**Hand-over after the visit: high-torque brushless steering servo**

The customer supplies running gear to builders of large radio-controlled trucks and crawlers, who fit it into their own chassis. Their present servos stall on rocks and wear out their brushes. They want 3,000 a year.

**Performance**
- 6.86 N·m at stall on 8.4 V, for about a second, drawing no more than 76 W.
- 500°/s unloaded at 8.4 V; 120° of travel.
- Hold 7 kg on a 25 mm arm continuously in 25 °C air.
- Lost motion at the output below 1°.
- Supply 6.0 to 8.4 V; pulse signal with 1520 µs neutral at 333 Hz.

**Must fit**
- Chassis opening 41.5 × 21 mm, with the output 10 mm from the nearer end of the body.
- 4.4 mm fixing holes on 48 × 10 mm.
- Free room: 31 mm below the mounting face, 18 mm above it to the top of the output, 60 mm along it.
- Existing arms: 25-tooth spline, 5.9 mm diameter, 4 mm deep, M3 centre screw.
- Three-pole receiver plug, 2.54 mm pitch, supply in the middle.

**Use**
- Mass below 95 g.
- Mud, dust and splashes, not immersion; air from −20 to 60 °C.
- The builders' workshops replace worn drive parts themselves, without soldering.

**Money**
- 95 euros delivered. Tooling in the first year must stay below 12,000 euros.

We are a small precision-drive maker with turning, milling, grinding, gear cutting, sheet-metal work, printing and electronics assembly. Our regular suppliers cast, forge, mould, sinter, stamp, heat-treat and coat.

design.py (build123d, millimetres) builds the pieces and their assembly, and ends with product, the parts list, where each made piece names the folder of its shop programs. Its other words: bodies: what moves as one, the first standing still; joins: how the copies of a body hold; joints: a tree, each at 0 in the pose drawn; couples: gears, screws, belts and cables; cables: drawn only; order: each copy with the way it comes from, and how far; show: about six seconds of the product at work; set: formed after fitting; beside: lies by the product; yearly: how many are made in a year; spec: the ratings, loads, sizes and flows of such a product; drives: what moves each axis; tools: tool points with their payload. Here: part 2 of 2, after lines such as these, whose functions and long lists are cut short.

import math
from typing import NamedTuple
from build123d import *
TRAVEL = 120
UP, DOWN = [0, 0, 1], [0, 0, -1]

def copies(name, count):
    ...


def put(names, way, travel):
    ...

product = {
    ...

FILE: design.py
    "order": [
        *[{"group": f"{gear.lower()} gear", "steps": [{"put": [f"{gear} wheel-1"]}, put([f"{gear} pinion-1"], way, 8)]} for gear, way in (("First", UP), ("Hat", UP), ("Upper", DOWN))],
        {"group": "motor", "steps": [{"put": ["Motor stator-1", "Motor rotor-1"]}, put(["Motor pinion-1"], UP, 5)]},
        {"group": "base", "steps": [{"put": ["Bottom cover-1"]}, put(["Insulating sheet-1"], UP, 10)]},
        {"group": "sensor", "steps": [{"put": ["Sensor shaft-1"]}, put(["Sensor magnet-1"], DOWN, 5)]},
        {"group": "output", "steps": [{"put": ["Output gear-1"]}, put(["@sensor"], DOWN, 8), put(["Lower bush-1"], DOWN, 32),
                                      put(["Upper bush-1"], UP, 10), put(["Shaft ring-1"], UP, 8)]},  # at the bench the lower bush is pressed in and reamed before the sensor shaft, which would bar the reamer
        {"put": ["Middle case-1"]},
        put(["Centre bush-1", "End bush-1", "Journal sleeve-1"], UP, 12),
        put(["@first gear"], [0, -1, 0], 25),
        put(["Centre pin-1"], UP, 15),  # a cap on the fixture keeps it in until the base is closed
        put(["@motor"], DOWN, 30),
        put(copies("Motor screw", 2), UP, 15),
        put(["Case ring-1"], DOWN, 5),
        put(["Control board-1"], DOWN, 10),
        put(copies("Board screw", 2), DOWN, 8),
        # The lead comes with its grommet threaded on. Its three ends and the motor's pins are soldered now, with the board's underside open.
        put(["Grommet-1"], DOWN, 8),
        put(["Plug-1"], UP, 20),
        put(["@base"], DOWN, 10),
        put(copies("Case screw", 4), DOWN, 12),
        put(["End pin-1"], UP, 10),
        put(["@hat gear"], UP, 15),
        put(["Shim-1"], UP, 15),
        # The upper wheel lies between the output wheel and its bearing, so the two are meshed in the hand and lowered together.
        {"group": "last stage", "steps": [{"put": ["@output"]}, put(["@upper gear"], [-1, 0, 0], 8)]},
        put(["@last stage"], UP, 34),
        put(["Case ring-2"], UP, 22),
        {"group": "lid", "steps": [{"put": ["Top cover-1"]}, put(["Tip bush-1", "Cover bush-1"], DOWN, 15), put(copies("Cover screw", 4), UP, 15)]},
        put(["@lid"], UP, 20),
    ],
    "beside": ["Top cover-1", "Tip bush-1", "Cover bush-1", *copies("Cover screw", 4)],
    "show": [
        {"move": {"output": TRAVEL / 2}, "seconds": 1.5},
        {"move": {"output": -TRAVEL / 2}, "seconds": 3},
        {"move": {"output": 0}, "seconds": 1.5},
    ],
    "spec": {"grams": 86, "volts": 8.4, "watts": 76, "loads": [{"joint": "output", "newton_metres": 6.86}]},
}
